**Kick-off: programmable remote-controlled humanoid toy robot**

Our customer is a toy importer who supplies chain stores under their own labels. They want a humanoid robot and its hand-held remote for the Christmas shelves, 100,000 sets a year. Returns come back to us, so a unit must open and close again with a screwdriver.

**What it does**
- Glides forward and back at 0.15 m/s or more on hard floors, and turns on the spot.
- Appears to walk: legs stride, arms swing in step.
- Plays sound, shows eyes, obeys a hand waved before its chest, and replays a programmed list of moves.
- One hand holds a 20 g marker pen in any arm position.
- The other arm fires the common foam dart (12.7 mm across, 72 mm long, 5.5 mm bore) with at most 0.08 J. It must not fire a pencil.

**Limits**
- 400 mm tall; at most 1.4 kg without the remote.
- 3.7 V rechargeable supply, charged from a 5 V USB lead; one hour of play.
- Stands on an 8° slope, facing any way.
- Children will twist the arms: the arm drive must give way and work afterwards.
- They will also hold the body and push a foot: 40 N along the sole must break nothing.
- EN 71-1 and EN IEC 62115. Batteries are reached only with a tool, and the fasteners stay with the cover.

**Remote**
- Two AA cells, at least 24 commands, one of which stops everything.
- It works within one room. We don't want a radio approval in every country.

**Our shop**
We are a toy moulder. The toolroom builds simple open-and-shut moulds; side actions are for cases with no other way. The line is hand assembly with power screwdrivers, and nobody there adjusts mechanisms.

---

**What the legs must do**

The first question is whether the robot really walks. A true walker stands on one foot at a time. With the feet 88 mm apart, it must shift its weight 44 mm sideways at every step, which takes several servos in each leg and a balance sensor. A plain rolling base is simple, but its legs don't stride. I choose a third way: driven rollers in both feet, and free legs that the feet pull into a stride. Both feet running together glide. Pulsed in turn they step, and opposed they turn the robot. That takes two motors in all.

The soles must stay flat while the thighs swing. Each thigh is therefore one bar of a parallelogram, 64 mm between hip and knee, and a hidden acetal link is the other. Shin and foot are one rigid body. The stride is 14° each way, or 64 × sin 14° = 15 mm at each foot.

Left alone, both legs could lean the same way and the body would sink. A peg on each thigh, 12.5 mm ahead of the hip, lifts a slider in the hip frame, and a rocker between the sliders forces the thighs to swing oppositely. Each slider has a spring, 19 mm free, held in a 15 mm window, so it pushes back either way. At rest each gives 4.8 N, and the two hold the feet together with 2 × 4.8 × 12.5 = 120 N mm. At full stride they give about 200 N mm. The weight above the hips, about 0.58 kg, pulls outward with 0.58 × 9.81 × 64 × sin 14° = 88 N mm, so the springs win against it. Whether they also turn a resting gearbox backward is to be tested; pulsing the other foot closes the stride in any case.

The same rocker swings the arms. A push rod runs from each end to a crank in the shoulder, 8.6 mm long, and swings it about 20° each way. Motors in the shoulders would add two gearboxes and their leads for the same effect.

**Rollers in a 72 mm wide foot**

Each foot has a size 130 motor, about 9,000 rpm under load, and two 28 mm tyred rollers on one axle. Two gear stages would need about 7.8:1 each; from a 10-tooth pinion of module 0.5 that is a 39 mm wheel, larger than the roller, so it would hit the floor. Three stages, 10:40, 10:40 and 10:38, give 60.8:1 with wheels of about 20 mm. The rollers turn at 148 rpm, which is 0.22 m/s.

The motor gives 0.6 mN m running. Through 60.8:1 at 73 % that is 27 mN m, or 1.9 N at the floor per foot. Opening a stride against the springs takes 120 / (2 × 64) = 0.9 N. Stalled, a foot could push with 10 N, but its tyres carry only about 4 N and slip at about 3 N.

A plain acetal roller carries the toe, 86 mm ahead of the axle. It has no tyre because it must slide sideways when the robot turns.

The centre of mass lies, by my estimate, 170 mm up and 30 mm ahead of the axle. That alone allows atan(30/170) = 10° backward, and less with the arms back. Rollers 25 mm farther back would make the foot some 20 mm longer. A heel skid that reaches as far, 1.5 mm off the floor, adds 7 mm. It lands after about 3.4°.

**What a child does to it**

A 40 N push on one sole, with the body held, makes 40 × 64 = 2,560 N mm at the hip. If the other foot is blocked, the thigh's peg takes 205 N. It is 5.6 mm thick and loaded 1.9 mm from its shoulder, which gives 23 MPa. ABS yields at about 40, so it bears one push; repeated ones are to be tested. At the end of the stride, a post on the hip frame stops the thigh instead; it sits on the steel link shaft.

The levelling link gets the most: 40 × 117 / 11 = 425 N at the worst angle. Its H section buckles at about π² × 3,000 × 125 / 64² = 900 N. The 4 mm knee pin behind it sees about 300 MPa, and the 5 mm link shaft about 350 where it leaves the frame, the 6 mm hip shaft nearly as much.

In each shoulder a 31 N spring presses the hub on a rubber washer of 6 mm mean radius. With friction between 0.5 and 0.9 it slips at 0.09 to 0.17 N m. Arm and pen need about 0.075 N m, so the arm stays up, yet gives way to a child. Spread, elbow, wrist, thumb and neck are set by hand. They turn on rubber rings squeezed from 1.5 to 1.15 mm (1.3 in the neck), a gap that the mouldings fix, so the line has nothing to adjust. An 8 mm ring holds about 0.12 N m. On the 33 mm thumb that is up to 3.6 N of grip.

**A dart but no pencil**

The dart slides into a 13 mm barrel and over a fixed 5.6 mm spigot, and pushes a hollow plunger back until a catch takes it. The ring between spigot and barrel is 3.7 mm wide, so a 7 mm pencil can't enter, but its sharpened point can. It meets the plunger 5 mm behind the spigot's taper and can push it some way back, so the plunger must rest deeper. The spring rises from 3.7 to 6.8 N over 10 mm: about 50 mJ.

**Shells that are the structure**

A chassis under loose covers would double the large parts. Instead, the ABS shells carry the load: halves with 2.2 mm walls on torso, head, thighs and boots, and 2 mm on arms and hip frame. At 100,000 sets, injection moulding is the obvious process. Each half opens along its seam, with 1.5° of draft on most skins. Where the mould's halves shut along the edges of an opening, these lean 3.5°, which saves a slide. Only the muzzle's funnel needs one.

Gears, gearbox, sliders, rocker, rods and cranks are acetal, which runs on steel with little or no grease. Visor, sensor window and instep are polycarbonate. Hip shafts and axles are headed from steel wire, with collars that set how far the shafts enter the frame and where the gear sits. The same 2.6 × 8 thread-forming screw closes 57 places.

**Power, signals and leads**

One protected 18650 cell of 2,000 mAh feeds the main board in the chest. The robot draws about 1 A running, and 2.8 A with both motors stalled, which its 3 A plug carries until the motors' fuses trip, at 1 A each. Resettable fuses guard the cell and each motor. Infrared avoids the radio approval, and the same receiver sees the light of two chest lamps reflected by a hand.

A single pair runs to a socket in each side of the hip frame, and on through thigh and knee to the motor. No wires enter the arms. The leads to cell, switch and speaker lie in loops, so the back comes 50 mm away before they are unplugged.

The remote has 27 silicone keys over a board, and its contacts stand in slots of the battery bay. Both battery doors have captive M2.5 screws in steel nuts.

**Assembly and service**

The gearboxes are closed first, then laid into the inner boot halves with pins, instep, thigh and link, and each leg is shut. The hip frame closes over sliders, shafts and rocker; each leg plugs in, slides onto the shafts and takes one screw, which a driver later reaches through a hole in the thigh pad. The chest lies on its face and receives boards, hips, arms and head. Five screws close the back.

**Check against the brief**

- Speed: met on paper, 0.22 m/s against 0.15, and about 0.17 at the same load with the cell at 3 V.
- Turning on the spot: to be tested. Two tyres on one solid axle scrub, as does the toe.
- Stride and arm swing: met by geometry, 14° and about 20°.
- Sound, eyes, gestures and stored moves: to be tested with the software.
- Pen: holding it to be tested, as the clutch needs a friction of just over 0.4.
- Dart: energy met, about 50 mJ of the 80 allowed; a pencil's shaft is kept out, its sharpened point not yet. The catch holds only about 1 mm of the plunger's collar, so its wear is to be tested.
- Height: met, 400 mm with the feet together.
- Mass: about 1.2 kg estimated; to be weighed.
- Supply and play: 3.7 V, USB charging, 2 Ah / 1 A = 2 hours on paper; to be tested.
- Slope: I estimate 11° or more before it tips; that it doesn't roll down rests on the gears' friction, against 0.8 N at each foot. To be tested; if it rolls, the drives need a brake.
- Twisted arms: the swing slips; how well the washer grips afterwards is to be tested. Spread and elbow end on plain stops, to be tested.
- 40 N on a foot: peg and link hold on paper. The knee pin's 300 MPa and the link shaft's 350 are near the yield of unhardened steel, so pins and shafts must be hardened or made thicker, and then the whole path is to be tested. The legs have no slip clutch.
- Battery covers: met by two captive screws in each, which need a screwdriver; the pull that their retaining washers stand is to be tested. The rest of both standards is to be tested.
- Remote: 27 keys and no radio, met; range and stop key to be tested.
- Opening with a screwdriver: met for the shells; a gearbox is changed whole, as its rollers are pressed on.
- Shop: met, with one side action and nothing to adjust.

Two more weaknesses stay open. Moves are timed, with no stride sensor or encoder, so a long programme drifts. The buyer must be asked how much will do; for less, the drives need encoders. Nothing is sealed, so hair and dust can reach the axles. The dust calls for an endurance run, and a child lying beside the robot could have long hair wound in. Before release the axles must be shielded from hair and a labouring motor cut off, which may cost force for turning; the pull left on a lock of hair has to be tested. The model still has neither the shields nor the cut-off.

design.py (build123d, millimetres) builds the pieces and their assembly, and ends with product, the parts list, where each made piece names the folder of its shop programs. Part 1 of 4:

FILE: design.py
"""EduBot: a remote-controlled toy robot that glides and steps on driven rollers, with its remote."""
import math
from collections import defaultdict
from functools import cache
from itertools import combinations, pairwise

from build123d import *


# ---------------------------------------------------------------- mouldings and screws
WALL, SHELL, RIB = 2.0, 2.2, 1.4               # small mouldings, the large shells, ribs
DRAFT, SKIN_DRAFT, SHUT_DRAFT = 0.7, 1.5, 3.5  # the last is for the edges of an opening along which the mould's halves shut
BLEND, THIN_BLEND = 1.1, 0.8                  # inside corners, half a wall: of the large shells; of ribs and walls of about 1.6
PLAY = 0.25                                   # round a moulded journal
PILOT, CLEARANCE, HEAD_ROOM = 2.05, 2.9, 5.4   # holes for a 2.6 thread-forming screw
NUT_BOSS, WELL_BOSS, SEAT = 5.2, 8.0, 1.6
LAND = 2.8                                    # the straight part of a hole; the rest has draft
PEG = 3.0                                     # locates cemented trim
JOURNAL, RING_CORD, RING_GAP = 8.0, 1.5, 1.15 # friction pivots: a ring is squeezed 23 % and holds 0.12 N m

# ---------------------------------------------------------------- pose, in degrees
STRIDE = 12
HEAD_TURN = -22
SWING = {1: -10, -1: 38}                       # forward; 1 is the robot's left, -1 its right
SPREAD = {1: 19, -1: 25}
BEND = {1: 33, -1: 9}
WRIST = 12

# ---------------------------------------------------------------- axes and their ranges
HIP_Z, THIGH, HIP_RANGE = 180, 64, 14
KNEE_Z = HIP_Z - THIGH * math.cos(math.radians(STRIDE))
THIGH_X, BOOT_X = 39, 44                      # the seams of thigh and boot
SHOULDER, SHOULDER_TILT = (43, 279), 18
SPREAD_AT, SPREAD_RANGE = (17.5, -5), 60      # in the shoulder cap
UPPER_ARM, BEND_RANGE = 47, 60
LEFT_FOREARM, RIGHT_FOREARM = 55, 46
NECK_RANGE, WRIST_RANGE, THUMB_RANGE = 45, 90, (-40, 5)

# ---------------------------------------------------------------- legs (X backward, Y up, Z outward)
# Rows of a loft are (y, x0, x1, depth below the seam, height above it, fullness).
THIGH_ROWS = [(-60, -31, 22, 21, 20, 0.97), (-50, -31, 24, 21, 20, 0.97), (-40, -30, 25, 20.5, 19.5, 0.96), (-29, -28, 25, 19, 18.3, 0.95),
              (-18, -25.5, 24, 13.4, 16.5, 0.95), (-8, -23, 23, 13.2, 14.6, 0.95), (19, -21, 22, 13.2, 13, 0.95)]
THIGH_SCREWS = [(-3, 11, -1), (-17, -33, 4), (0, -42, 4)]     # x, y, and the height at which the bosses meet
TONGUE_R, TONGUE_HALF, KNEE_BLEND = 21, 11.5, 1
THIGH_PAD = [(-13, 11), (8, 13), (18, 3), (19, -20), (17, -43), (4, -49), (-13, -46), (-17, -18)]
THIGH_PAD_PEGS = [(-7, -14), (6, -31)]
PAD_GROOVES, PAD_GROOVE = (-24, -30, -36, -42), (18, 1.4, 0.6, 20)      # their heights; long, wide, deep, slant
PIN, PIN_PLAY, PIVOT_PLAY = 4.0, 0.15, 0.1    # the closer play is that of the legs' pivots and of the gears
HIP_SHAFT, LINK_SHAFT, KNEE_PIN_LENGTH = (6, 98), (5, 78), 40
SHAFT_COLLAR, SHAFT_KNURL = (2, 1.5), (0.1, 9)                # over the shaft's diameter, and long
HIP_THREAD, HIP_SCREW_LENGTH = (3, 2.5, 9, 11.5), 6           # M3: its tap drill, and the depths of tap and drill
LINK_AT, LINK_Z, LINK_POST = (13, -6.5), (-8, 0), 7.4         # the levelling link, from hip and knee, and the frame's post under its shaft
LINK_WIDTH, LINK_WEB, LINK_EYES = 6, 2, (8.6, 7.4)            # an H section, which buckles at 900 N
LEVER, LEVER_PEG, LEVER_ROOT = 12.5, 5.6, 9   # the thigh's peg ahead of the hip, and its thick root: they bear 70 N at the foot
LEAD_HOLE, LEAD_HOLE_D = (-3.6, -11.8), 8.4   # the motor lead's plug passes through it
LEG_PLUG, HIP_SOCKET, PLUG_DEPTH = (4.5, 5.8, 6.8), (5.7, 7.6, 10), 5     # JST PH, 2 poles, wire to wire
SHIN_ROWS = [(13, -21, 45, 29, 28.5, 0.94), (40, -22, 46, 29, 28, 0.94), (58, -22, 47, 28.5, 26.5, 0.95), (78, -25.5, 42, 26.5, 23, 0.95),
             (98, -29.5, 30, 24.5, 19.8, 0.95), (112.5, -31, 24, 24, 19, 0.96)]
CHEEK_R, CHEEK_OUT = 13, (27.5, 20.5)         # the knee's cheeks: radius, reach to the inner and the outer side
CHEEK_DISH, KNEE_OPENING = (14, 0.6), (34, 103.7, 135)        # the opening's back, floor and top
FOOT_HALF, SOLE = (35, 37), 3
ROLLER_OPENING, IDLER_OPENING, SOLE_OPENING = 13, 8.4, (0, 7)   # half their lengths, and the heights between which they are cut
ANKLE_AT, ANKLE_R, ANKLE_OUT, SCALLOP_R = (8, 41), 15, (31, 28.8), 19.5
BOOT_SCREWS = [(-48, 23, 6), (-10, 64, 10), (34, 62, 10), (10, 87, 6)]
THIGH_RIBS, BOOT_RIBS, BOOT_WEBS = (-19, -26), (47, 55, 71, 79, 95), (0, 21)
TOE_RIBS = ((-41.5, 3), (-35.5, 16))
HEEL_SKID, HEEL_SKID_HALF = [(43.6, 4.4), (47.2, 1.5), (56, 1.5), (57, 3.1), (49.8, 12), (47.9, 12), (46.4, 4.4)], 10      # catches a tip backward, and rides over a mat's edge
HEEL_POCKET = [(48.6, 3.5), (54, 3.5), (49, 9.7)]             # cores the skid out from the seam
INSTEP_X, INSTEP_HALF, INSTEP_Y, INSTEP_SEAM = -18, 13, (39.5, 53.5), (0.8, 0.4)
INSTEP_LEDGES, INSTEP_LEDGE = (-32, -23.5), (5, 8)            # ribs that the instep stands on: their depth, and their tips' distance from the seam

# ---------------------------------------------------------------- foot drive
ROLLER_D, ROLLER_RIM, ROLLER_WIDTH, ROLLER_Z = 28, 22, 8, 11.2
TYRE_BORE, TYRE_Z = ROLLER_RIM - 1, (0.5, 7.5)                # stretched onto its rim
LUGS, LUG_SIZE = 8, (1, 3, 3)                 # key the tyre both ways: high, wide, long
AXLE_AT, AXLE_D, AXLE_LENGTH, AXLE_COLLAR = (31, ROLLER_D / 2), 3.0, 36, (4.2, 0.9)
IDLER_D, IDLER_WIDTH, IDLER_PIN = 16, 14, (3, 50)
IDLER_AT = (-55, IDLER_D / 2)
MODULE, SHIFT, BACKLASH, MESH_GAP = 0.5, 0.3, 0.04, 0.05
PINION_TEETH, WHEEL_TEETH, OUTPUT_TEETH = 10, 40, 38
TRAIN_ANGLE = 158                             # from the axle to the second gear
GEAR_PIN = (2, 18)
PINION_WIDTH, WHEEL_WIDTH, OUTPUT_WIDTH = 6, 3, 4
GREASE_POCKET = (2.5, 2.2)                    # at the mouth of a compound gear's bore: across, deep
COMPOUND_HUB, OUTPUT_HUB = 4.6, (6, 4.2)      # across; across and long
GATE_PADS, GATE_PAD_R, GATE_PAD_D = 3, 5.2, 2 # in a ring on a wheel's web: they take its gates, whose vestiges run 0.6 or more clear of everything
SECOND_GEAR_Z, FIRST_GEAR_Z, OUTPUT_GEAR_Z, MOTOR_Z = -7.2, -1.6, -6.6, 2.3
MOTOR_D, MOTOR_FLATS, MOTOR_LENGTH = 20, 15, 25               # size 130
MOTOR_NOSE, MOTOR_TAIL, MOTOR_SHAFT = (6.15, 1.6), 10, 9.5    # its front and rear bearing bosses, and the reach of its shaft
NOSE_SEAT, NOSE_OPENING, NOSE_BORE = 9.6, 60, 7.2             # the lid's seat for the front boss: across, half the angle left open for the wheel, room for the pinion
PINION_Z, PINION_TEETH_LONG, PINION_TIP = MOTOR_NOSE[1] + 0.2, 3.6, 3
CASE_ROOM = [(-31, 7.6), (19, 7.6), (25, 3.5), (37, 3.5), (42, 9), (42, 21), (39.2, 27), (39.2, 37), (21, 37), (14, 29.8), (-31, 29.8)]
CASE_HALF, CASE_WALL = 8, 1.5
CASE_SCREWS = [(-25.5, 13, 0), (33.5, 31, 0)]
CASE_MOUNTS = [(-26.5, 24.5), (24.5, 32.5)]

# ---------------------------------------------------------------- hip frame, whose barrel shows between the thighs
FRAME_R, FRAME_HALF = 20, 25
TOWER = (-17, 13, 226)                        # front, back, top
FRAME_SCREWS, FRAME_HUBS = [(5, 168.5, 8), (10.5, 185.5, 8)], 14
SLIDER_Z, SLIDER_X, SLIDER_POSTS, SLIDER_POST_D = (17.5, 20.5), -8, (192, 203), 5
SLIDER_STROKE = LEVER * math.sin(math.radians(HIP_RANGE))
ROCKER_Y, ROCKER_FINGER, ROCKER_ARM, ROCKER_THICK = 215, 19, 17.5, 3.2
ROCKER_PIN, FINGER_HALF, ROCKER_RIB = 5, 3.2, [(2, 6), (6, 5.6), (14, 3.6), (17, 2), (ROCKER_FINGER, 1.9)]
# Each slider's spring is preloaded in a window and squeezed either way. The two hold the feet together with 120 N mm at the hips,
# and bring them back from a full stride with 200 N mm against the 88 of the body's weight.
CENTRING_X, CENTRING_WINDOW, CENTRING_D, CENTRING_WIRE, CENTRING_FREE = 0, (191, 206), 6, 0.6, 19
SLIDER_COVER = (-12.5, 5.4, 187.5, 208.3)
CRANK_R, BALL_A, BALL_D, ROD_THICK, ROD_EYE = 8.6, -16, 4.8, 4, 20
ROD_FOOT, ROD_LUG = (9, 2.2), (1.4, 3)        # the rod's lower eye, across and thick; the bayonet lug that keeps it on, wide and high

# ---------------------------------------------------------------- torso (X to the left, Y up, Z forward)
COLLAR_Y = 305
CHEST_ROWS = [(236, -47, 47, 36, 41, 0.66), (250, -51, 51, 38, 46.5, 0.68), (262, -52, 52, 38, 48, 0.7), (278, -49.5, 49.5, 36, 45, 0.74),
              (291, -43, 43, 31, 36, 0.76), (299, -37, 37, 28, 28.5, 0.76), (COLLAR_Y, -31, 31, 25, 23.5, 0.74)]
BELLY_ROWS = [(204, -34, 34, 24, 25, 0.7), (212, -36, 36, 26, 28.5, 0.68), (222, -41, 41, 29, 33, 0.66), (236, -46.4, 46.4, 33, 38, 0.65),
              (250, -50.4, 50.4, 35, 42, 0.65), (262, -50.2, 50.2, 35, 43, 0.65), (276, -44, 44, 31, 39, 0.65)]
BELT_ROWS = [(201, -39, 39, 27.5, 30, 0.8), (205, -38.8, 38.8, 27.5, 30, 0.8), (209, -36.5, 36.5, 26, 28.5, 0.76), (213, -31, 31, 22, 24, 0.7)]
PELVIS_ROWS = [(168, -22, 22, 21, 21, 0.9), (174, -23.6, 23.6, 23.5, 24.5, 0.9), (184, -24.3, 24.3, 25, 27, 0.9), (196, -24.3, 24.3, 25, 27.5, 0.9), (208, -24.3, 24.3, 22, 24, 0.9)]
BIB = (244, 0.015, 46, 0.8)                   # lower edge of the chest plate: height, rise to the sides, depth, slope
NECKLINE = (18, 2)                            # the facet in front of the neck: where it leaves the collar, and its run for each step down
MIDRIFF, MIDRIFF_DEEP = [(16, 218), (19.5, 227), (20.5, 233)], 0.8      # the sunk panel round the navel
STERNUM = [(9, 247, 47.5), (13, 235, 46), (-13, 235, 46), (-9, 247, 47.5)]
NAVEL = [(11.5, 238, 45.2), (11.5, 230, 44.4), (5, 220, 43.4), (-5, 220, 43.4), (-11.5, 230, 44.4), (-11.5, 238, 45.2)]
BUCKLE_WING = [(5.5, 217, 35.5), (15, 216, 34.55), (23, 199.5, 33.75), (5.5, 199.5, 35.5)]
APRON = [(16, 206.5, 34), (16, 186, 29.9), (11, 179, 28.5), (-11, 179, 28.5), (-16, 186, 29.9), (-16, 206.5, 34)]
BACK_Z = -42
BACKPACK = [(33, 226), (40, 233), (40, 276), (29, 297)]
TORSO_SCREWS = [(24, 288, 14), (-24, 288, 14), (30.5, 219, 6), (-30.5, 219, 6), (0, 204, 19)]
BRACKET_X, BRACKET_Y = 16, TORSO_SCREWS[2][1]  # four ribs hold the top corners of the hip frame
SOCKET_Y = (202.5, 212)                       # walls on the belt's floor hold the hip frame's sides
WINDOW_AT, WINDOW, WINDOW_LAND = (0, 276), [(3.7, -4), (4.4, 4), (-4.4, 4), (-3.7, -4)], 40.2
BUTTON_AT, BUTTON_D, BUTTON_LAND = (0, 262), 4.4, 44.5
BUTTON_GAP, TACT_TRAVEL = 0.3, 0.25           # the gap takes up the tolerances over the switch
ROSETTE, ROSETTE_SLOT = 10, (5.6, 8.2, 1.1, 0.7)              # blind slots round the button: from, to, wide, deep
LAMP_X, LAMP_D, LAMP_SPACER = 13.5, 3, 9
SLEEVE, SLEEVE_LAND, HOOD, SHIELD_WALL = 6.6, 44, (8.6, 8.2), 1.2       # the light shield, round each lamp and round the receiver
JACK_AT, JACK_D = (0, 243), 4.4
HEXAGON_AT, HEXAGON_R, HEXAGON_FLOOR = (0, 230.5), 6, 43
BUCKLE, BUCKLE_FLOOR = [(11, 191.5), (14.7, 197.5), (11.5, 203), (6, 203), (4.5, 200.5)], 30
GATE_RELIEF = 0.4                             # the buckle's horns stand back from its pocket's wall, for the vestige of its gate
FLANK, FLANK_PEG = [(40, 235), (21.5, 227), (18.5, 220.5), (32, 217)], (24.5, 223.5)
VENTS = [(24, 233.5), (27.4, 235), (30.8, 236.5)]
BOARD, LED_PITCH, TACT_HIGH, SWITCH_SIZE = 1.6, 2.54, 5, (5.5, 10.6, 5)
SENSOR_Z, SENSOR_BOARD, SENSOR_HOLES = 31.4, (36, 46, 260), [(12.5, 251), (-12.5, 273)]
MAIN_Z, MAIN_BOARD, MAIN_HOLES = 23, (54, 50, 258), [(22, 240), (-22, 240), (22, 277), (-22, 277)]
MAIN_SOCKETS = {"cell": (-23.3, -9), "switch": (-23.3, 2), "speaker": (23.3, 5), "left": (-3.1, -21), "right": (6.5, -21), "eyes": (-11, 21.3), "sensors": (7, 21.3)}
SOCKET_HIGH, SENSOR_SOCKET, EYE_SOCKET = 6, (11.4, 19.3), (-13, 15.2)     # JST PH, ZH and SH, Molex PicoBlade
CELL_PLUG, PLUG_X = (16, 10, 6), 14           # JST XH, 3 poles; it lies under the cell, and comes out with it
CELL_D, CELL_LENGTH, CELL_Y = 18.6, 67, 243   # a sleeved 18650 with its protection
DOOR, DOOR_SINK, DOOR_SCREWS = 1.6, 2.3, [(26, 258.5), (-26, 258.5)]
DOOR_EDGE, DOOR_TONGUES, DOOR_TONGUE, DOOR_SWING = 231.5, (-20, 20), (12, 2.3), 45      # the lower edge hooks under the back's wall: wide, long
DOOR_SCREW, DOOR_WAIST = (2.5, 8), (1.8, 5)   # M2.5, waisted under its head
RETAINER = (5, 2, 0.5)                        # the screw is driven once through this washer, which then rides on its waist and keeps it in the door
DOOR_NUT, NUT_FLOOR, NUT_TRAP = (5, 2), 3.6, 8.6              # ISO 4032 M2.5, pressed in from inside
NUT_RIM, NUT_LIP, NUT_LIP_HOLE = 1.1, 0.8, 3.4                # the rim above a nut as moulded, and the lip that it is hot-staked to, which takes the driver's push
SPEAKER_D, SPEAKER_HIGH, SPEAKER_Y = 36, 7.5, 275.5
FOAM, FOAM_GAP = (8, 1.5), 1                  # the pad on the speaker is squeezed by a third
CELL_PAD, CELL_PAD_GAP = 3, 2.1               # foam between the cell and its plug
SWITCH_X, SWITCH_TRAVEL, CLAMP_X = 30.5, 3, 21.5

# ---------------------------------------------------------------- head
NECK_R, NECK_JOURNAL, NECK_RING, NECK_SQUARE, NECK_TAB = 17, 13, 23.5, 10, (4, 23)
CHIN_Y, NECK_BORE = 314, (10.3, 8)
HEAD_ROWS = [(CHIN_Y, -18, 18, 19, 19, 0.56), (321, -31, 31, 29, 30, 0.58), (333, -40.5, 40.5, 37, 38, 0.6), (353, -43, 43, 41, 42, 0.62), (368, -41.5, 41.5, 39, 40, 0.63),
             (377, -37.5, 37.5, 35, 36.5, 0.66), (386, -26, 26, 29, 31, 0.74), (392, -20.5, 20.5, 24, 27, 0.8), (399, -14, 14, 17, 22, 0.84)]
VISOR = [(0, 326.5), (14, 327), (26, 331.5), (32, 345), (31.5, 364), (30.5, 376), (20.5, 384), (12, 394.5), (0, 395)]
CROWN = [(14, 382), (30, 378), (30, 402)]
VISOR_WALL, VISOR_ROUND, LENS_Y = 1.6, 16, 385
HEAD_SCREWS = [(34.6, 364, 0), (-34.6, 364, 0), (28.5, 328, 0), (-28.5, 328, 0)]      # they clamp the visor's lugs
HEAD_RIBS, HEAD_WEBS, HEAD_RIB = (338, 354, 376), (-18, 0, 18), (1.2, -20)    # a grid of ribs: thick at their tips, and how far back these lie
VISOR_CHAMFER = 1                             # leaves a land of 0.5 or more where the opening runs out of the steep face
EAR_X, EAR_Y, EAR_R, EAR_HIGH, EAR_KEY = 39.5, 348, 19, 6, 5.4
EYE_X, EYE_Y, EYE_PITCH, EYE_DOTS = 15.5, 361, 3.5, (7, 6)
EYE_BOARD_Z, MASK, EYE_HOLES = 22.5, 1.2, [(17, 341), (-17, 341), (0, 376)]
EYE_BOARD = [(17, 333), (24, 338), (28.6, 347), (28.6, 372), (20, 380)]

# ---------------------------------------------------------------- arms
CAP_FACE = 0.6
CAP_ROWS = [(CAP_FACE, -25, 25, 24, 24, 0.68), (10, -26, 25.5, 25.5, 25.5, 0.7), (21, -25, 23.5, 24, 24, 0.7), (30, -19, 19, 18.5, 18.5, 0.68), (35.5, -9, 11, 9, 9, 0.62)]
CAP_SCREWS = [(12.5, 16, 8), (25.5, 10, 4)]
CAP_PANEL, CAP_PANEL_PEG = [(1.5, 8.5), (28.5, 5), (27.5, -11.5), (1.5, -21)], (7.5, -2)
SLEEVE_D, SLEEVE_END, CRANK_D, CRANK_A = 18, 1.9, 27, (-5.8, -3.8)    # along the shoulder's axis
HUB_PLATE, HUB_A, HUB_D, HUB_END = (22, 18), (2.9, 5.1), 6.6, -8.2
CLUTCH_D, CLUTCH_WIRE, CLUTCH_FREE, CLUTCH_WASHER = 9.2, 1.0, 14, (17, 7)         # 31 N: it slips at 0.17 N m
ARM_HALF, ARM_DEEP, CUFF_HALF = 9.5, 11, 13
BARREL_R, BARREL_HALF = 10, CUFF_HALF - WALL - RING_GAP
LUG_R, LUG_HALF = 13.5, 10                    # the elbow's stop: radius, half its angle
UPPER_SCREW = (0, -8, -1)
LEFT_FOREARM_ROWS = [(-LEFT_FOREARM, -15, 15, 15, 15, 0.58), (-44, -17.5, 17.5, 17.5, 17.5, 0.6), (-30, -19.5, 19.5, 19, 19, 0.62), (-18, -17, 18, 18, 18, 0.62),
                     (-12, -12.5, 15, 14.5, 14.5, 0.62), (-8.5, -7, 8, 7, 7, 0.62)]
LEFT_PLATE = [(7, -19, 20.2), (7, -41, 18.6), (-7, -41, 18.6), (-7, -19, 20.2)]
LEFT_SCREWS = [(10, -25, 4), (11.7, -46, -1.5)]
RIGHT_FOREARM_ROWS = [(-RIGHT_FOREARM, -15.5, 15.5, 16.5, 18, 0.88), (-42, -15.5, 15.5, 16.5, 18, 0.88), (-37, -14.5, 14.5, 15.5, 16, 0.88), (-30, -15.5, 15.5, 17, 17.5, 0.88), (-19, -15, 15.5, 17.5, 17.5, 0.88),
                      (-12, -11.8, 14, 15.5, 15.5, 0.88), (-8.5, -7, 8, 7, 7, 0.85)]
RIGHT_SCREWS = [(4, -19, 4), (-4, -31, 4)]
WRIST_SCOOP, WRIST_SCOOP_DEEP = [(-12.5, -36), (-2, -36), (-2, -25), (-12.5, -23)], 0.7
MUZZLE_R, MUZZLE_LENGTH, MUZZLE_NECK = (16.3, 20.5, 18.6), 19, 9.2      # at its root, its ridge and its mouth
MUZZLE_RIDGE, MUZZLE_GROOVE = 12, (1.1, 1)
# Barrel and spigot take the common foam dart, 12.7 x 72 with a 5.5 bore. The fixed spigot grips it, and keeps a pencil off the hollow plunger.
DART_BORE, DART_BARREL, SPIGOT_D, SPIGOT_TIP = 13, (16, 15), 5.6, -68
PLUNGER_Y, PLUNGER_TRAVEL, PLUNGER_TIP = (-44, -40.8), 10, -61
SPIGOT_RIB, SPIGOT_FLANGE, SPIGOT_NECK, SPIGOT_SHOULDER = -21, 9.4, 3.6, 6.8
LAUNCH_D, LAUNCH_WIRE, LAUNCH_FREE = 8.2, 0.6, 30             # 3.7 to 6.8 N, 50 mJ
TRIGGER_Y, TRIGGER_OVAL, TRIGGER_TRAVEL, YOKE_Y = -28, (25, 12.5), 2.4, (-37, -34.5)
TRIGGER_RIB, TRIGGER_DEEP = (4, 0.5), -12     # its margin on the oval, and its height; where the oval's opening ends inside the forearm
PLUNGER_D, COLLAR_R = 10.4, 6.2
YOKE_X, TRIGGER_SEAT, TRIGGER_COIL = (-10.9, 7.1), 13.4, (4, 0.35, 10)
CATCH_X = 4.6                                 # the root of the yoke's catching edge, which clears the tip of the plunger's cone with all its play
WRIST_LUG = (3, 10)                           # half its width, its reach
PALM_X, PALM_END, PALM_HALF = (-12, 10), -26, 13.5
THUMB_AT, THUMB_HALF, THUMB_BOSS, FINGER_AT = (1, -10.5), 4, (10, 1), (-3, -21.5)
THUMB = [(4, -2), (14.5, -2), (22.5, 4.5), (26.5, 6.2), (29.5, 4), (29.5, -1), (33, -1.5), (33.5, 5.5), (27.5, 10.4), (20.5, 8), (13, 2), (4, 2)]
FINGER = [(-3.2, -4.7), (-8, -4.7), (-7.5, -15), (0, -20), (18, -21), (19, -16), (8, -12), (6, -4.7), (3.2, -4.7)]
FINGER_WIDTH, PLATE_LUGS = 5.6, (-10, -18)
FINGER_SLOT = 3.8                             # half its width; under the fingers' shoulders its mouth leans

# ---------------------------------------------------------------- remote (X right, Y toward its lamp, Z up from the seam)
REMOTE_AT, REMOTE_TURN = (172, 22), 140
REMOTE = [(40, 44), (44, 47), (63, 47), (72, 38), (72, 29), (69, 25), (69, -33), (58, -46), (46, -46), (42, -38)]
REMOTE_TOP, REMOTE_BOTTOM, REMOTE_FOOT = 8.5, -14.5, 1
REMOTE_SCREWS = [(64, 35, -2), (-64, 35, -2), (59, -33.5, -2), (-59, -33.5, -2)]
PANEL = [(55, 37), (58, 33), (58, -21), (50, -30)]
PAD_BOARD, PAD_BOARD_Z, MAT, KEY_TOP = 1.2, 3.2, 1, 10.5
PAD_PEGS, PAD_POSTS = [(54, -3), (-54, -3)], [(37.5, 17), (-37.5, 17), (42, -19), (-42, -19), (0, 22)]
SENDER_Y, SENDER_LEGS = 35.8, 34.2            # the lamp's flange and its holes in the board
CLUSTER_AT, KEY_SIZE = (37.5, 17), (15, 6.5)
KEY_ROWS = [(-5.5, (10, 37.5)), (-14.5, (0, 25.5, 43)), (-23.5, (8.7, 26, 43.3))]
BAY, BAY_Y, BAY_ROOF, AA_D, AA_LENGTH = (55, 30), -5.5, 1.9, 14.3, 50.3           # two AA cells
CONTACT, CONTACT_TAB, CONTACT_COIL = (11, 0.3), 1.2, (4.6, 0.45, 7.2)
CONTACT_LIP = (0.9, 0.35, 0.9)                # the slots that hold a contact: overlap, width, and a lip lower than a cell's pip
JOINT_HIGH, JOINT_ROOM = 1, 3                 # a lead stands out of the board, in an opening of the keypad between the keys
PILL = (4, 0.5)
KEY_WEB = (0.9, 0.3)                          # the sloping web round a key: its span, and its rise, by which the pill stands proud
REMOTE_DOOR_X = 33.5
NAIL_NOTCH = (10, 1.2)                        # at each long edge of the door: a nail lifts it there, and its gate's vestige lies free

# ---------------------------------------------------------------- modelling helpers
# Each moulding is built with its parting plane on XY, so that the mould opens along Z.

def sin(degrees):
    return math.sin(math.radians(degrees))


def cos(degrees):
    return math.cos(math.radians(degrees))


def tan(degrees):
    return math.tan(math.radians(degrees))


def polar(radius, angle, centre=(0, 0)):
    return (centre[0] + radius * cos(angle), centre[1] + radius * sin(angle))


def both_sides(half):
    """A symmetric outline from its half at x >= 0."""
    return [*half, *((-x, y) for x, y in reversed(half) if x)]


def rounded_end(row, depth, kind):
    """Rows that close a loft: as a "dome", a "barrel" about Z, or "flat" with a round edge."""
    y, x0, x1, high, full = row
    mid, rows = (x0 + x1) / 2, []
    for f in (0.15, 0.3, 0.45, 0.6, 0.72, 0.83, 0.92, 0.97, 1):
        across, up = {"dome": (f, f), "barrel": (f, 1 - 0.8 * (1 - f) ** 3), "flat": (1, 1)}[kind]
        edge = abs(depth) * (1 - f) * (kind == "flat")
        rows.append((y + depth * (1 - math.sqrt(1 - f * f)), mid + (x0 - mid) * across + edge, mid + (x1 - mid) * across - edge, high * up - edge, full))
    return rows


def evenly(rows, count=26):
    """Rows at even steps, on curves that pass through the given ones and never overshoot them."""
    steps = [math.hypot(b[0] - a[0], max(abs(v - u) for u, v in zip(a[1:4], b[1:4]))) for a, b in zip(rows, rows[1:])]
    rates = [[(v - u) / h for u, v in zip(a, b)] for a, b, h in zip(rows, rows[1:], steps)]
    slopes = [rates[0], *([2 * p * q / (p + q) if p * q > 0 else 0 for p, q in zip(a, b)] for a, b in zip(rates, rates[1:])), rates[-1]]
    out = []
    for i in range(count):
        s, k = i * sum(steps) / (count - 1), 0
        while k < len(steps) - 1 and s > steps[k]:
            s, k = s - steps[k], k + 1
        t, h = s / steps[k], steps[k]
        out.append([(1 + 2 * t) * (1 - t) ** 2 * a + t * (1 - t) ** 2 * h * p + t * t * (3 - 2 * t) * b + t * t * (t - 1) * h * q
                    for a, b, p, q in zip(rows[k], rows[k + 1], slopes[k], slopes[k + 1])])
    return out


def body(rows, wall, side, start=None, end=None, past=1.0):
    """A smooth, drafted half body along Y, `wall` inside the rows (y, x0, x1, depth below XY, height above XY, fullness).
    Fullness 0.55 is an ellipse and 1 nearly a box. It reaches a little past the parting plane."""
    rows = [(y, x0, x1, over if side > 0 else under, full) for y, x0, x1, under, over, full in rows]
    near = [(rows[max(k - 1, 0)], rows[min(k + 1, len(rows) - 1)]) for k in range(len(rows))]
    rows = [(r[0], *(r[i] + way * wall * math.hypot(1, (b[i] - a[i]) / (b[0] - a[0])) for i, way in ((1, 1), (2, -1), (3, -1))), r[4]) for r, (a, b) in zip(rows, near)]
    for way, how in ((1, start), (-1, end)):
        first, *rest = rows[::way]
        first = (first[0] + way * wall, *first[1:])
        rows = ((rounded_end(first, way * max(how[0] - wall, 1), how[1]) if how else [first]) + rest)[::way]
    middle, reach, wires = (rows[0][0] + rows[-1][0]) / 2, (rows[-1][0] - rows[0][0]) / 2, []
    for y, x0, x1, high, full in evenly(rows):
        mid, half, knee = (x0 + x1) / 2, (x1 - x0) / 2, full * (high + past) - past
        poles = [Vector(mid + u * (half - z * tan(SKIN_DRAFT)), y - z * tan(SKIN_DRAFT) * (y - middle) / reach, side * z)
                 for u, z in ((1, -past), (1, knee), (full, high), (-full, high), (-1, knee), (-1, -past))]
        wires.append(Wire([Edge.make_bspline(poles, [0, 0, 0, 0, 1, 1, 2, 2, 2, 2], 3), Edge.make_line(poles[-1], poles[0])]))
    return Solid.make_loft(wires)


def faceted(corners, radius, wall, side):
    """A convex half body through corners (x, y, height), its edges rounded, `wall` inside them. Its flanks run on past the parting plane."""
    corners, facets = [Vector(x, y, side * z) for x, y, z in corners], []
    for a, b, c in sorted(combinations(corners, 3), key=lambda t: -(t[1] - t[0]).cross(t[2] - t[0]).length):
        if (normal := (b - a).cross(c - a)).length > 1e-6:
            for n in (normal.normalized(), -normal.normalized()):
                if all(n.dot(p - a) < 1e-6 for p in corners) and all(n.dot(m) < cos(10) for m, _ in facets):
                    facets.append((n, n.dot(a)))
    inset = max(radius, wall)
    facets = [(n, 2.5 if side * n.Z < -0.99 else d - inset) for n, d in facets]
    core = []
    for (a, u), (b, v), (c, w) in combinations(facets, 3):
        if abs(volume := a.dot(b.cross(c))) > 1e-9:
            p = (b.cross(c) * u + c.cross(a) * v + a.cross(b) * w) / volume
            if all(n.dot(p) < d + 1e-7 for n, d in facets) and all((p - q).length > 1e-5 for q in core):
                core.append(p)
    faces = []
    for n, d in facets:
        if len(ring := [p for p in core if abs(n.dot(p) - d) < 1e-6]) > 2:
            centre = sum(ring, Vector()) / len(ring)
            spoke = ring[0] - centre
            faces.append(Face(Wire.make_polygon(sorted(ring, key=lambda p: math.atan2(n.dot(spoke.cross(p - centre)), spoke.dot(p - centre))))))
    solid = Solid(Shell(faces))
    return solid.offset_3d([], inset - wall, kind=Kind.ARC) if inset > wall else solid


def symmetric(corners):
    return [*corners, *((-x, y, z) for x, y, z in corners if x)]


def mound(top, spread):
    """Corners of a raised pad: its top (x, y, height), and flanks that widen by `spread` degrees down to the parting plane."""
    rim = [polygon_offset([p[:2] for p in top], z * tan(spread))[k] for k, (_, _, z) in enumerate(top)]
    return [*top, *((x, y, 0) for x, y in rim)]


def polygon_offset(points, by):
    """The polygon with each side moved outward."""
    turn = math.copysign(1, sum(a[0] * b[1] - b[0] * a[1] for a, b in zip(points, [*points[1:], points[0]])))
    out = []
    for before, p, after in zip([points[-1], *points[:-1]], points, [*points[1:], points[0]]):
        u, v = (Vector(*p) - Vector(*before)).normalized(), (Vector(*after) - Vector(*p)).normalized()
        shift = Vector(u.Y + v.Y, -u.X - v.X) * (turn * by / (1 + u.dot(v)))
        out.append((p[0] + shift.X, p[1] + shift.Y))
    return out


def outline(points, z, radius=0.0, grow=0.0):
    """A closed polygon with rounded corners at height z, grown outward."""
    moved = [Vector(x, y, z) for x, y in polygon_offset(points, grow)]
    if not radius:
        return Wire.make_polygon(moved)
    turn = sum(a.cross(b).Z for a, b in zip(moved, [*moved[1:], moved[0]]))
    arcs = []
    for before, p, after in zip([moved[-1], *moved[:-1]], moved, [*moved[1:], moved[0]]):
        u, v = (before - p).normalized(), (after - p).normalized()
        half = math.acos(u.dot(v)) / 2
        r = max(radius + (grow if v.cross(u).Z * turn > 0 else -grow), 0.3)
        leg = min(r / math.tan(half), 0.47 * (before - p).length, 0.47 * (after - p).length)
        arcs.append((p + u * leg, p + (u + v).normalized() * (leg * (1 - math.sin(half)) / math.cos(half)), p + v * leg))
    return Wire([e for a, b in zip(arcs, [*arcs[1:], arcs[0]]) for e in (Edge.make_three_point_arc(*a), Edge.make_line(a[2], b[0]))])


def prism(points, z0, z1, radius=0.0, grow=0.0, draft=DRAFT):
    """A drafted extrusion of a rounded polygon: true to size at z0, it narrows toward z1."""
    if not draft:
        return Solid.extrude(Face(outline(points, z0, radius, grow)), (0, 0, z1 - z0))
    return Solid.make_loft([outline(points, z0, radius, grow), outline(points, z1, radius, grow - abs(z1 - z0) * tan(draft))], ruled=True)


def oblong(x0, x1, y0, y1):
    return [(x0, y0), (x1, y0), (x1, y1), (x0, y1)]


def turned(profile, at=(0, 0)):
    """A profile of (radius, z) revolved about an axis along Z."""
    return Solid.revolve(Face(Wire.make_polygon([(r, 0, z) for r, z in profile])), 360, Axis.Z).rotate(Axis.Z, 37).translate((*at, 0))


def post(at, d, z0, z1, draft=DRAFT):
    """A drafted cylinder: d across at z0, it narrows toward z1; with a negative draft it widens."""
    return turned([(0, z0), (d / 2, z0), (d / 2 - abs(z1 - z0) * tan(draft), z1), (0, z1)], at)


def drum(at, radius, high, edge, wall, side, past=1.8):
    """Half a drum about Z with a round edge, `wall` inside its surface."""
    with BuildPart() as part:
        add(post(at, 2 * (radius - wall), -past * side, (high - wall) * side, SKIN_DRAFT))
        if edge > wall:
            fillet(part.faces().sort_by(Axis.Z)[-(side > 0)].edges(), edge - wall)
    return part.part


def slab(points, radius, high, edge, wall, side, past=1.4):
    """Half a drafted slab with round corners and a round edge, `wall` inside its surface."""
    if edge <= wall:
        return prism(points, -past * side, (high - wall) * side, radius, -wall, 1)
    r = edge - wall
    levels = [(-past, 0), *((high - edge + r * sin(a), (high - edge + past) * tan(1) + r * (1 - cos(a))) for a in (0, 30, 60, 90))]
    return Solid.make_loft([outline(points, z * side, radius, -wall - inset) for z, inset in levels], ruled=True)


def arc_slot(radius, angle, half_angle, width, z0, z1):
    """A slot on an arc about the origin, for a pin of that width; it narrows toward z1."""
    wires = []
    for z, w in ((z0, width / 2 + abs(z1 - z0) * tan(DRAFT) / 2), (z1, width / 2 - abs(z1 - z0) * tan(DRAFT) / 2)):
        a, b = angle - half_angle, angle + half_angle
        spots = [polar(radius + w, a), polar(radius + w, angle), polar(radius + w, b), polar(w, b + 90, polar(radius, b)),
                 polar(radius - w, b), polar(radius - w, angle), polar(radius - w, a), polar(w, a - 90, polar(radius, a)), polar(radius + w, a)]
        wires.append(Wire([Edge.make_three_point_arc(*((*p, z) for p in spots[k:k + 3])) for k in (0, 2, 4, 6)]))
    return Solid.make_loft(wires, ruled=True)


def along(solid, axis, at=(0, 0, 0)):
    """A solid made about Z, laid along X or Y."""
    return (solid.rotate(Axis.Y, 90) if axis == "X" else solid.rotate(Axis.X, -90)).translate(at)


def spindle(d, start, end, edge=0.3):
    """A pin along Z with slightly coned ends, to lie in a parting plane."""
    r = d / 2
    return turned([(0, start), (r - edge, start + r / 20), (r, start + r / 20 + edge), (r, end - r / 20 - edge), (r - edge, end - r / 20), (0, end)])


def notch(points, high, side, radius=0.0, grow=0.0):
    """A drafted opening in the rim of a half shell."""
    return prism(points, -0.5 * side, high * side, radius, grow)


def leaning_notch(points, high, side, grow=0.0):
    """An opening in the rim along whose edges the mould's halves shut: true to size at its roof, it widens toward the seam."""
    return prism(points, (high + grow) * side, -side, grow=grow, draft=-SHUT_DRAFT)


def lens(points, low, high, radius=0.0):
    """A rounded polygon, drafted both ways from the parting plane."""
    return Solid.make_loft([outline(points, z, radius, -abs(z) * tan(DRAFT)) for z in (low, 0, high)], ruled=True)


def beyond(z, side):
    """All that lies past height z on that side."""
    return Solid.make_box(900, 900, 200, Plane((-450, -450, z if side > 0 else z - 200)))


def flank(point, angle, wall, side, draft=1):
    """What lies outside a drafted plane through `point`, whose normal points along `angle`."""
    plane = Plane(point, x_dir=(-sin(angle), cos(angle), 0), z_dir=(cos(angle), sin(angle), side * tan(draft)))
    return Solid.make_box(120, 120, 60).moved(Location(plane) * Pos(-60, -60, -wall))


def cut(*tools):
    add(list(tools), mode=Mode.SUBTRACT)


def keep(tool):
    add(tool, mode=Mode.INTERSECT)


def mirrored(part, plane=Plane.XY):
    with BuildPart() as twin:
        add(part)
        mirror(about=plane, mode=Mode.REPLACE)
    return twin.part


def blend(part, radius, where):
    """Rounds the part's inside corners for which where(middle, way) holds; way is 1 if the corner opens toward +Z, else -1."""
    meeting, corners = defaultdict(list), []
    for face in part.faces():
        for edge in face.edges():
            meeting[edge].append((face, edge))
    for (first, edge), (second, _) in (pair for pair in meeting.values() if len(pair) == 2):
        if edge.length > 0.1 and (where(middle := edge @ 0.5, 1) or where(middle, -1)):
            a, b = first.normal_at(middle), second.normal_at(middle)
            if a.cross(b).dot(edge % 0.5) < -sin(10) and where(middle, math.copysign(1, a.Z + b.Z)):
                corners.append(edge)
    fillet(corners, radius)


def height(skin, at, wall, side):
    """How far from the parting plane the skin lies over that spot."""
    return max(side * p.Z for p, _ in skin(wall, side).find_intersection_points(Axis((*at[:2], 0), (0, 0, 1))))


# ---------------------------------------------------------------- features of a half shell

def hollow(skin, side, wall=WALL):
    add(skin(0, side))
    cut(beyond(0, -side))
    cut(skin(wall, side))


@cache
def outside(skin, side, wall):
    """All that lies past the middle of the shell's wall."""
    return beyond(-0.4 * side, side).cut(skin(wall / 2, side))


def inside(skin, side, *features, wall=WALL):
    """Bosses and ribs that stand on the shell's inner face."""
    whole = features[0].fuse(*features[1:]) if len(features) > 1 else features[0]
    add(whole - outside(skin, side, wall))


def boss(at, d, tip, side):
    return post(at[:2], d, tip, 55 * side, -DRAFT)


def rib(points, tip, side, radius=0.0):
    return prism(points, tip, 55 * side, radius, draft=-DRAFT)


def pilot(at, mouth, end):
    """A tapering pilot hole with a lead-in."""
    way, r, depth = math.copysign(1, end - mouth), PILOT / 2, abs(end - mouth)
    taper = [(r, mouth + LAND * way), (r - (depth - LAND) * tan(DRAFT), end)] if depth > LAND + 1 else [(r, end)]
    return turned([(0, mouth - way), (r + 0.4, mouth - way), (r + 0.4, mouth), (r, mouth + 0.4 * way), *taper, (0, end)], at[:2])


def socket(at, d, mouth, end):
    """A blind seat for a pin, with a lead-in; it is true to size at its far end."""
    way, r, spare = math.copysign(1, end - mouth), d / 2, abs(end - mouth) - LAND
    wide, land = (r + spare * tan(DRAFT), [(r, end - LAND * way)]) if spare > 1 else (r, [])
    return turned([(0, mouth - 0.05 * way), (wide + 0.35, mouth - 0.05 * way), (wide, mouth + 0.3 * way), *land, (r, end), (0, end)], at[:2])


def bore(at, d, z0, z1, straight=LAND):
    """A through hole with a lead-in at each end; it is true to size in its middle."""
    (z0, z1), r = sorted((z0, z1)), d / 2
    spare = (z1 - z0 - straight) / 2
    wide, land = (r + spare * tan(DRAFT), [(r, z0 + spare), (r, z1 - spare)]) if spare > 1 else (r, [])
    return turned([(0, z0 - 0.05), (wide + 0.35, z0 - 0.05), (wide, z0 + 0.3), *land, (wide, z1 - 0.3), (wide + 0.35, z1 + 0.05), (0, z1 + 0.05)], at[:2])


def led_in(points, z0, z1, radius, chamfer=0.5):
    """A straight opening through a thin piece, with a lead-in at each face."""
    levels = ((z0 - 0.05, chamfer + 0.05), (z0 + chamfer, 0), (z1 - chamfer, 0), (z1 + 0.05, chamfer + 0.05))
    return Solid.make_loft([outline(points, z, radius, grow) for z, grow in levels], ruled=True)


def centred(at, wide, high):
    return oblong(at[0] - wide / 2, at[0] + wide / 2, at[1] - high / 2, at[1] + high / 2)


def sector(radius, start, end, centre=(0, 0)):
    return [centre, *(polar(radius, start + (end - start) * k / 4, centre) for k in range(5))]


def well(at, meet, spigot=True):
    """The recess of a screw that comes from -Z, its clearance hole and the seat of the other half's boss."""
    r, c, s = HEAD_ROOM / 2, CLEARANCE / 2, NUT_BOSS / 2 + 0.12
    seat = [(c, meet), (s, meet), (s + 0.25, meet + 1.3), (0, meet + 1.3)] if spigot else [(c, meet + 0.1), (0, meet + 0.1)]
    return turned([(0, -60), (r + (meet + 60) * tan(DRAFT), -60), (r, meet - SEAT), (c, meet - SEAT), *seat], at[:2])


def screw_bosses(screws, side, spigot=True):
    return [boss(s, NUT_BOSS, s[2], 1) if side > 0 else boss(s, WELL_BOSS, s[2] + 1.2 * spigot, -1) for s in screws]


def screw_holes(skin, screws, side, spigot=True):
    """Wells in the half below the seam; pilots, cored down to the wall, in the half above it."""
    return [pilot(s, s[2], min(height(skin, s, SHELL, 1) - 0.1, s[2] + 20)) if side > 0 else well(s, s[2], spigot) for s in screws]


def trim_plate(surface, points, radius, thick, pegs):
    """A plate that lies on a curved shell, with the pegs that it is cemented by."""
    with BuildPart() as plate:
        add(prism(points, 5, 50, radius, draft=2))
        keep(surface(-thick, 1))
        cut(surface(-0.05, 1))
        for at in pegs:
            top = height(surface, at, 0, 1)
            add(post(at, PEG, top + 0.7 * thick, top - 2.8))
    return plate.part


def gear_outline(teeth, shift, tip=None):
    """Involute teeth of 20 degrees, one of them on +X."""
    pitch = MODULE * teeth / 2
    base, tip, root = pitch * cos(20), tip or pitch + MODULE * (shift + (0.85 if shift > 0 else 1.1)), pitch - MODULE * (1.25 - shift)
    involute = lambda r: math.degrees(math.tan(a := math.acos(min(base / r, 1))) - a)
    half = lambda r: math.degrees((MODULE * (math.pi / 2 + 2 * shift * tan(20)) - BACKLASH) / (2 * pitch)) + involute(pitch) - involute(r)
    foot = max(base, root + 0.1)
    radii, edges = (root, foot, (foot + tip) / 2, tip), []
    for k in range(teeth):
        up, down = ([polar(r, 360 * k / teeth + way * half(max(r, foot))) for r in radii] for way in (-1, 1))
        edges += [Edge.make_line(*up[:2]), Edge.make_three_point_arc(*up[1:]), Edge.make_line(up[3], down[3]), Edge.make_three_point_arc(*down[:0:-1]),
                  Edge.make_line(down[1], down[0]), Edge.make_line(down[0], polar(root, 360 * (k + 1) / teeth - half(foot)))]
    return Face(Wire(edges))


def coil(outer, wire, length):
    with BuildPart() as spring:
        with BuildSketch():
            Circle(outer / 2)
            Circle(outer / 2 - wire, mode=Mode.SUBTRACT)
        extrude(amount=length)
    return spring.part


# ---------------------------------------------------------------- legs
# A skin gives one half of a link's outer body, `wall` inside its surface. The left leg is drawn; the right one is its mirror image.
KNEE = (0, -THIGH)
LINK_R, LINK_ANGLE = math.hypot(*LINK_AT), math.degrees(math.atan2(LINK_AT[1], LINK_AT[0]))
KNEE_PINS = [(0, KNEE_Z), (LINK_AT[0], KNEE_Z + LINK_AT[1])]
KNEE_PIN_Z = (CHEEK_OUT[1] - CHEEK_OUT[0] - KNEE_PIN_LENGTH) / 2
TONGUE_Z = THIGH_X - BOOT_X
CHEEK_Z = {side: TONGUE_Z + side * (TONGUE_HALF + 0.4) for side in (1, -1)}      # the cheeks' inner faces
IDLER_FACE = IDLER_WIDTH / 2 + 0.4


@cache
def thigh_body(wall, side):
    return body(THIGH_ROWS, wall, side, start=(3, "flat"), end=(20, "barrel"))


@cache
def thigh_skin(wall, side):
    with BuildPart() as skin:
        add(thigh_body(wall, side))
        cut(post(KNEE, 2 * (CHEEK_R + 1 + wall), -3 * side, 30 * side, -DRAFT))
        cut(prism(oblong(0, 40, -THIGH - 10, -THIGH + 9), -3 * side, 30 * side, grow=wall, draft=-DRAFT))
        add(drum(KNEE, TONGUE_R, TONGUE_HALF, 2.5, wall, side))
    return skin.part

@cache
def thigh_half(side):
    with BuildPart() as half:
        hollow(thigh_skin, side, SHELL)
        blend(half, KNEE_BLEND, lambda at, way: at.Y < TONGUE_R - THIGH)
        shaft, seat, peg = HIP_SHAFT[0], HIP_SHAFT[1] / 2 - THIGH_X - 0.2, (-LEVER, 0)
        hip = [boss((0, 0), shaft + 3.6, 5 * side, side)]
        if side > 0:
            keeper = LINK_Z[1] + 0.3          # two ribs keep the levelling link in
            hip += [boss((0, 0), 12.6, seat - WALL, 1), arc_slot(LINK_R, LINK_ANGLE, HIP_RANGE + 12, RIB, 20, keeper),
                    arc_slot(LINK_R - 3.3, LINK_ANGLE, HIP_RANGE + 8, RIB, TONGUE_HALF, keeper).translate(KNEE)]
        else:
            hip += [boss(peg, LEVER_ROOT - 0.4, -6, -1), rib(oblong(-25, 0, -RIB / 2, RIB / 2), -6.5, -1)]
        inside(thigh_skin, side, boss(KNEE, 7.6, 0, side), *(rib(oblong(-35, 8 if side < 0 else 30, y, y + 1), 3 * side, side) for y in THIGH_RIBS), *hip, *screw_bosses(THIGH_SCREWS, side))
        if side < 0:
            face, r = FRAME_HALF - THIGH_X + 0.2, LEVER_PEG / 2
            tip, shoulder = SLIDER_Z[0] - THIGH_X - 1, SLIDER_Z[1] - THIGH_X + 0.4
            add([post((0, 0), shaft + 4.2, -12, face), post(peg, LEVER_ROOT, -11.5, shoulder),
                 turned([(0, shoulder + 0.2), (r + 0.5, shoulder + 0.2), (r, shoulder - 0.4), (r - 0.03, tip + 1), (r - 0.8, tip), (0, tip)], peg)])
            cut(post(peg, 4.4, -5, shoulder + 2.4), post(peg, 2, shoulder + 3, tip + 1.6), bore((0, 0), shaft + PIVOT_PLAY, -5, face), post(LEAD_HOLE, LEAD_HOLE_D, -8, -20),
                arc_slot(LINK_R, LINK_ANGLE, HIP_RANGE - math.degrees(0.2 / LINK_R), LINK_POST + 0.45, -5, -19))
        else:
            cut(bore((0, 0), shaft + PIVOT_PLAY, 5, seat), post((0, 0), 9.6, seat, 20, -DRAFT))    # the hip screw stays captive here, under the pad
            cut(*(post(at, PEG + 0.1, 10, 25, 0) for at in THIGH_PAD_PEGS))
        cut(bore(KNEE, PIN + PIVOT_PLAY, 0, TONGUE_HALF * side), *screw_holes(thigh_skin, THIGH_SCREWS, side),
            notch(oblong(9.8, 17.9, 5 - THIGH, 14 - THIGH), abs(LINK_Z[side > 0]) + 0.4, side),
            arc_slot(LINK_R, LINK_ANGLE, HIP_RANGE + 1, PIN + 0.6, 7 * side, 14 * side).translate(KNEE),
            prism(oblong(-12, 1, -THIGH - TONGUE_R - 2, -THIGH - 13), -side, 2.5 * side))  # the motor lead's way
    return half.part


def make_left_thigh_outer():
    return thigh_half(1)


def make_left_thigh_inner():
    return thigh_half(-1)


def make_right_thigh_outer():
    return mirrored(thigh_half(1))


def make_right_thigh_inner():
    return mirrored(thigh_half(-1))


@cache
def make_left_thigh_pad():
    with BuildPart() as pad:
        add(trim_plate(thigh_body, THIGH_PAD, 7, 2.2, THIGH_PAD_PEGS))
        cut(post((0, 0), 4, 5, 30, 0))        # a driver reaches the hip screw through it
        long, wide, deep, slant = PAD_GROOVE
        for y in PAD_GROOVES:
            cut(prism(centred((0, 0), long, wide), 15, 25, 0.6, draft=-2).rotate(Axis.Z, slant).translate((1.5, y + 2)) - thigh_body(deep - 2.2, 1))
    return pad.part


def make_right_thigh_pad():
    return mirrored(make_left_thigh_pad())


def make_levelling_link():
    """Keeps the shin upright."""
    (low, high), half, eyes = LINK_Z, LINK_WIDTH / 2, ((0, 0), KNEE)
    middle, reach = (low + high) / 2, (high - low) / 2
    with BuildPart() as link:
        add(lens(oblong(-half, half, -THIGH, 0), 0.1 - reach, reach - 0.1).translate((0, 0, middle)))
        cut(*(prism(oblong(RIB - half, half - RIB, -THIGH, 0), middle + s * LINK_WEB / 2, middle + s * (reach + 1), draft=-DRAFT) for s in (1, -1)))
        add([post(at, d, middle, z) for at, d in zip(eyes, LINK_EYES) for z in LINK_Z])
        cut(*(bore(at, d + PIVOT_PLAY, low, high, high - low) for at, d in zip(eyes, (LINK_SHAFT[0], PIN))))
    return link.part


def shaft_profile(d, length, point, *steps):
    """A shaft with pointed ends; steps: (diameter, from, to) of its collar and raised seat, in rising order."""
    r, end = d / 2, length / 2
    raised = [corner for size, a, b in steps for corner in ((r, a), (size / 2, a), (size / 2, b), (r, b))]
    raised = [corner for k, corner in enumerate(raised) if corner not in raised[:k] + raised[k + 1:]]
    return [(0, -end), (r - point, -end), (r, 2 * point - end), *raised, (r, end - 2 * point), (r - point, end), (0, end)]


def frame_shaft(d, length, point):
    """Its knurl is pressed into the right half of the hip frame, up to its collar."""
    (wider, thick), (crest, long) = SHAFT_COLLAR, SHAFT_KNURL
    return shaft_profile(d, length, point, (d + crest, -FRAME_HUBS - long, -FRAME_HUBS), (d + wider, -FRAME_HUBS, thick - FRAME_HUBS))


HIP_PROFILE, LINK_PROFILE = frame_shaft(*HIP_SHAFT, 0.5), frame_shaft(*LINK_SHAFT, 0.7)


def make_hip_shaft():
    """Runs through the frame and both walls of both thighs, and is tapped at each end.."""
    (thread, drill, tapped, deep), end = HIP_THREAD, HIP_SHAFT[1] / 2
    hole = [(0, -1), (thread / 2, -1), (thread / 2, tapped), (drill / 2, tapped), (drill / 2, deep - drill / 2 * tan(31)), (0, deep)]
    with BuildPart() as shaft:
        add(turned(HIP_PROFILE))
        cut(*(turned([(r, s * (end - z)) for r, z in hole]) for s in (1, -1)))
    return shaft.part


def make_link_shaft():
    """Carries both levelling links.."""
    with BuildPart() as shaft:
        add(turned(LINK_PROFILE))
    return shaft.part


def foot_corners(half):
    sole = [(-71, SOLE, 0), (-69, SOLE + 0.3, half - 18), (-50, SOLE + 0.5, half - 5), (32, SOLE + 0.5, half - 4), (47, SOLE + 0.4, half - 12), (48, SOLE, 0)]
    welt = [(-76, 16, 0), (-74, 16, half - 14), (-52, 13, half - 2), (34, 13, half), (49, 14, half - 9), (50, 14, 0)]
    upper = [(-68, 30, 0), (-66, 29.5, half - 17), (-38, 42, 0), (-37, 41.5, half - 19), (-20, 44, 0), (-20, 43, half - 17), (-18, 25, half - 3), (34, 26, half - 3), (48, 30, 0), (47, 29, half - 11)]
    return sole + welt + upper


@cache
def boot_skin(wall, side):
    with BuildPart() as skin:
        add(faceted(foot_corners(FOOT_HALF[side > 0]), 4, wall, side))
        cut(post(ANKLE_AT, 2 * (SCALLOP_R + wall), -9 * side, 45 * side, -DRAFT))
        add(body(SHIN_ROWS, wall, side, end=(4, "flat")))
        add(drum(KNEE_PINS[0], CHEEK_R, CHEEK_OUT[side > 0], 3, wall, side))
        add(drum(KNEE_PINS[1], 7.5, CHEEK_OUT[side > 0] - 1, 2.5, wall, side, past=2.2))
        add(drum(ANKLE_AT, ANKLE_R, ANKLE_OUT[side > 0], 0 if side > 0 else 1.8, wall, side))
    return skin.part


def boot_openings(side, grow=0.0):
    """For the thigh's tongue, the rollers and the idler."""
    rooms = ((oblong(-TONGUE_R - 0.6, *KNEE_OPENING), side * CHEEK_Z[side]),      # its edges lean
             (oblong(AXLE_AT[0] - ROLLER_OPENING, AXLE_AT[0] + ROLLER_OPENING, *SOLE_OPENING), ROLLER_Z + ROLLER_WIDTH + 1.2),
             (oblong(IDLER_AT[0] - IDLER_OPENING, IDLER_AT[0] + IDLER_OPENING, *SOLE_OPENING), IDLER_FACE + 0.2))
    return [leaning_notch(points, roof, side, grow) for points, roof in rooms]


def instep_ledges(side):
    """They hang from the foot's roof and reach under the instep.."""
    (low, high), (deep, tip) = INSTEP_Y, INSTEP_LEDGE
    return [rib(oblong(x, x + RIB, low - deep, high), tip * side, side) - notch(oblong(x - 1, x + RIB + 1, low - 0.1, high + 1), INSTEP_HALF + 0.3, side) for x in INSTEP_LEDGES]


@cache
def boot_half(side):
    """Shin and foot in one moulding."""
    cheek, pin_end = CHEEK_Z[side], KNEE_PIN_Z + (side > 0) * KNEE_PIN_LENGTH + 0.3 * side
    idler, case = side * IDLER_FACE, side * (CASE_HALF + CASE_WALL + 0.1)
    low, high = INSTEP_Y
    with BuildPart() as half:
        hollow(boot_skin, side, SHELL)
        add(prism(HEEL_SKID, 0, HEEL_SKID_HALF * side, 0.8))
        cut(*boot_openings(side), notch(HEEL_POCKET, HEEL_SKID_HALF - WALL, side, 0.8),
            prism([(INSTEP_X + 1, low - 4), (INSTEP_X - 19.4, low - 4), (INSTEP_X - 18.6, 47.2), (INSTEP_X - 8, high - 0.1), (INSTEP_X + 1, high + 0.4)], -side, side * (INSTEP_HALF + 0.3), 1.5, 0.2),
            notch(oblong(INSTEP_X - 1.2, INSTEP_X + 1, low + 2.6, high + 2.4), INSTEP_HALF + 1.4, side))
        inside(boot_skin, side, *screw_bosses(BOOT_SCREWS, side), *(boss(at, 7.6, cheek, side) for at in KNEE_PINS), boss(IDLER_AT, 6.4, idler, side),
               *(boss(at, 4.4, case, side) for at in CASE_MOUNTS), *(rib(oblong(x - 0.6, x + 0.6, y, y + 8), case + 0.5 * side, side) for x, y in CASE_MOUNTS),
               rib(oblong(INSTEP_X + 0.2, INSTEP_X + 0.2 + RIB, low + 4, high + 2), 9 * side, side), *instep_ledges(side),
               *(rib(oblong(-17 if y < high + 3 else -40, 55, y, y + 1), (3 if y < BOOT_RIBS[-1] else 9) * side, side) for y in BOOT_RIBS),
               *(rib(oblong(x, x + 1, BOOT_RIBS[0] + 0.5, BOOT_RIBS[-1] + 0.5), 3.5 * side, side) for x in BOOT_WEBS), *(rib(oblong(x, x + 1, 0, high), z * side, side) for x, z in TOE_RIBS))
        add([post(at, PEG - 0.1, case + side, case - 3 * side) for at in CASE_MOUNTS])
        cut(*screw_holes(boot_skin, BOOT_SCREWS, side), *(socket(at, PIN + 0.05, cheek, pin_end) for at in KNEE_PINS),
            socket(IDLER_AT, IDLER_PIN[0] + 0.05, idler, side * (IDLER_PIN[1] / 2 + 0.3)),
            post(KNEE_PINS[0], CHEEK_DISH[0], side * (CHEEK_OUT[side > 0] - CHEEK_DISH[1]), side * (CHEEK_OUT[side > 0] + 0.2), -45))
        if side > 0:
            cut(post(ANKLE_AT, PEG + 0.1, 20, 35, 0))
    return half.part


def make_left_boot_outer():
    return boot_half(1)


def make_left_boot_inner():
    return boot_half(-1)


def make_right_boot_outer():
    return mirrored(boot_half(1))


def make_right_boot_inner():
    return mirrored(boot_half(-1))


@cache
def instep_skin(wall, side):
    low, high = INSTEP_Y
    return faceted(symmetric([(INSTEP_HALF, low, 0), (INSTEP_HALF, high, 0), (INSTEP_HALF - 0.4, low + 0.4, 19), (INSTEP_HALF - 0.4, 47, 18.2), (INSTEP_HALF - 0.2, high - 0.4, 8)]), 2, wall, side)


def make_instep():
    """Its flange is caught between the shin's wall and a rib, and it stands on two ledges in each half of the boot."""
    with BuildPart() as instep:
        add(instep_skin(0, 1))
        add(prism(oblong(-INSTEP_HALF - 1.2, INSTEP_HALF + 1.2, INSTEP_Y[0] + 3, INSTEP_Y[1] + 2), -0.5, 1, 1.5))
        cut(beyond(0, -1))
        cut(instep_skin(1.5, 1))
        cut(prism(centred((0, INSTEP_Y[1] - 5), INSTEP_SEAM[0], 14), 8.5, 21, draft=-DRAFT) - instep_skin(INSTEP_SEAM[1], 1))
    return instep.part


def make_ankle_disc():
    with BuildPart() as disc:
        with BuildSketch(Plane.XZ):
            Polygon((0, -2.5), (PEG / 2 - 0.05, -2.5), (PEG / 2, 1.2), (ANKLE_R - 4, 1.2), (ANKLE_R - 3, 0), (ANKLE_R - 0.6, 0), (ANKLE_R - 0.66, 1.3), (ANKLE_R - 3, 3),
                    (8, 3), (7.4, 2.5), (6, 2.5), (5.4, 3), (0, 3), align=None)
        revolve()
    return disc.part


# ---------------------------------------------------------------- foot drive: 130 motor, 60.8 to 1
STAGE = MODULE * (PINION_TEETH + WHEEL_TEETH) / 2 + MESH_GAP
SECOND_GEAR_AT = polar(MODULE * (PINION_TEETH + OUTPUT_TEETH) / 2 + MESH_GAP, TRAIN_ANGLE, AXLE_AT)
FIRST_GEAR_AT = polar(STAGE, 180, SECOND_GEAR_AT)
MOTOR_AT = polar(STAGE, 180, FIRST_GEAR_AT)
GEAR_HIGH = PINION_WIDTH + WHEEL_WIDTH
GATE_SPOTS = [polar(GATE_PAD_R, 360 * k / GATE_PADS) for k in range(GATE_PADS)]
COLLAR_Z = OUTPUT_GEAR_Z + OUTPUT_HUB[1]
AXLE_PROFILE = shaft_profile(AXLE_D, AXLE_LENGTH, 0.3, (AXLE_COLLAR[0], COLLAR_Z, COLLAR_Z + AXLE_COLLAR[1]))
NOSE_Z = MOTOR_Z + MOTOR_NOSE[1]
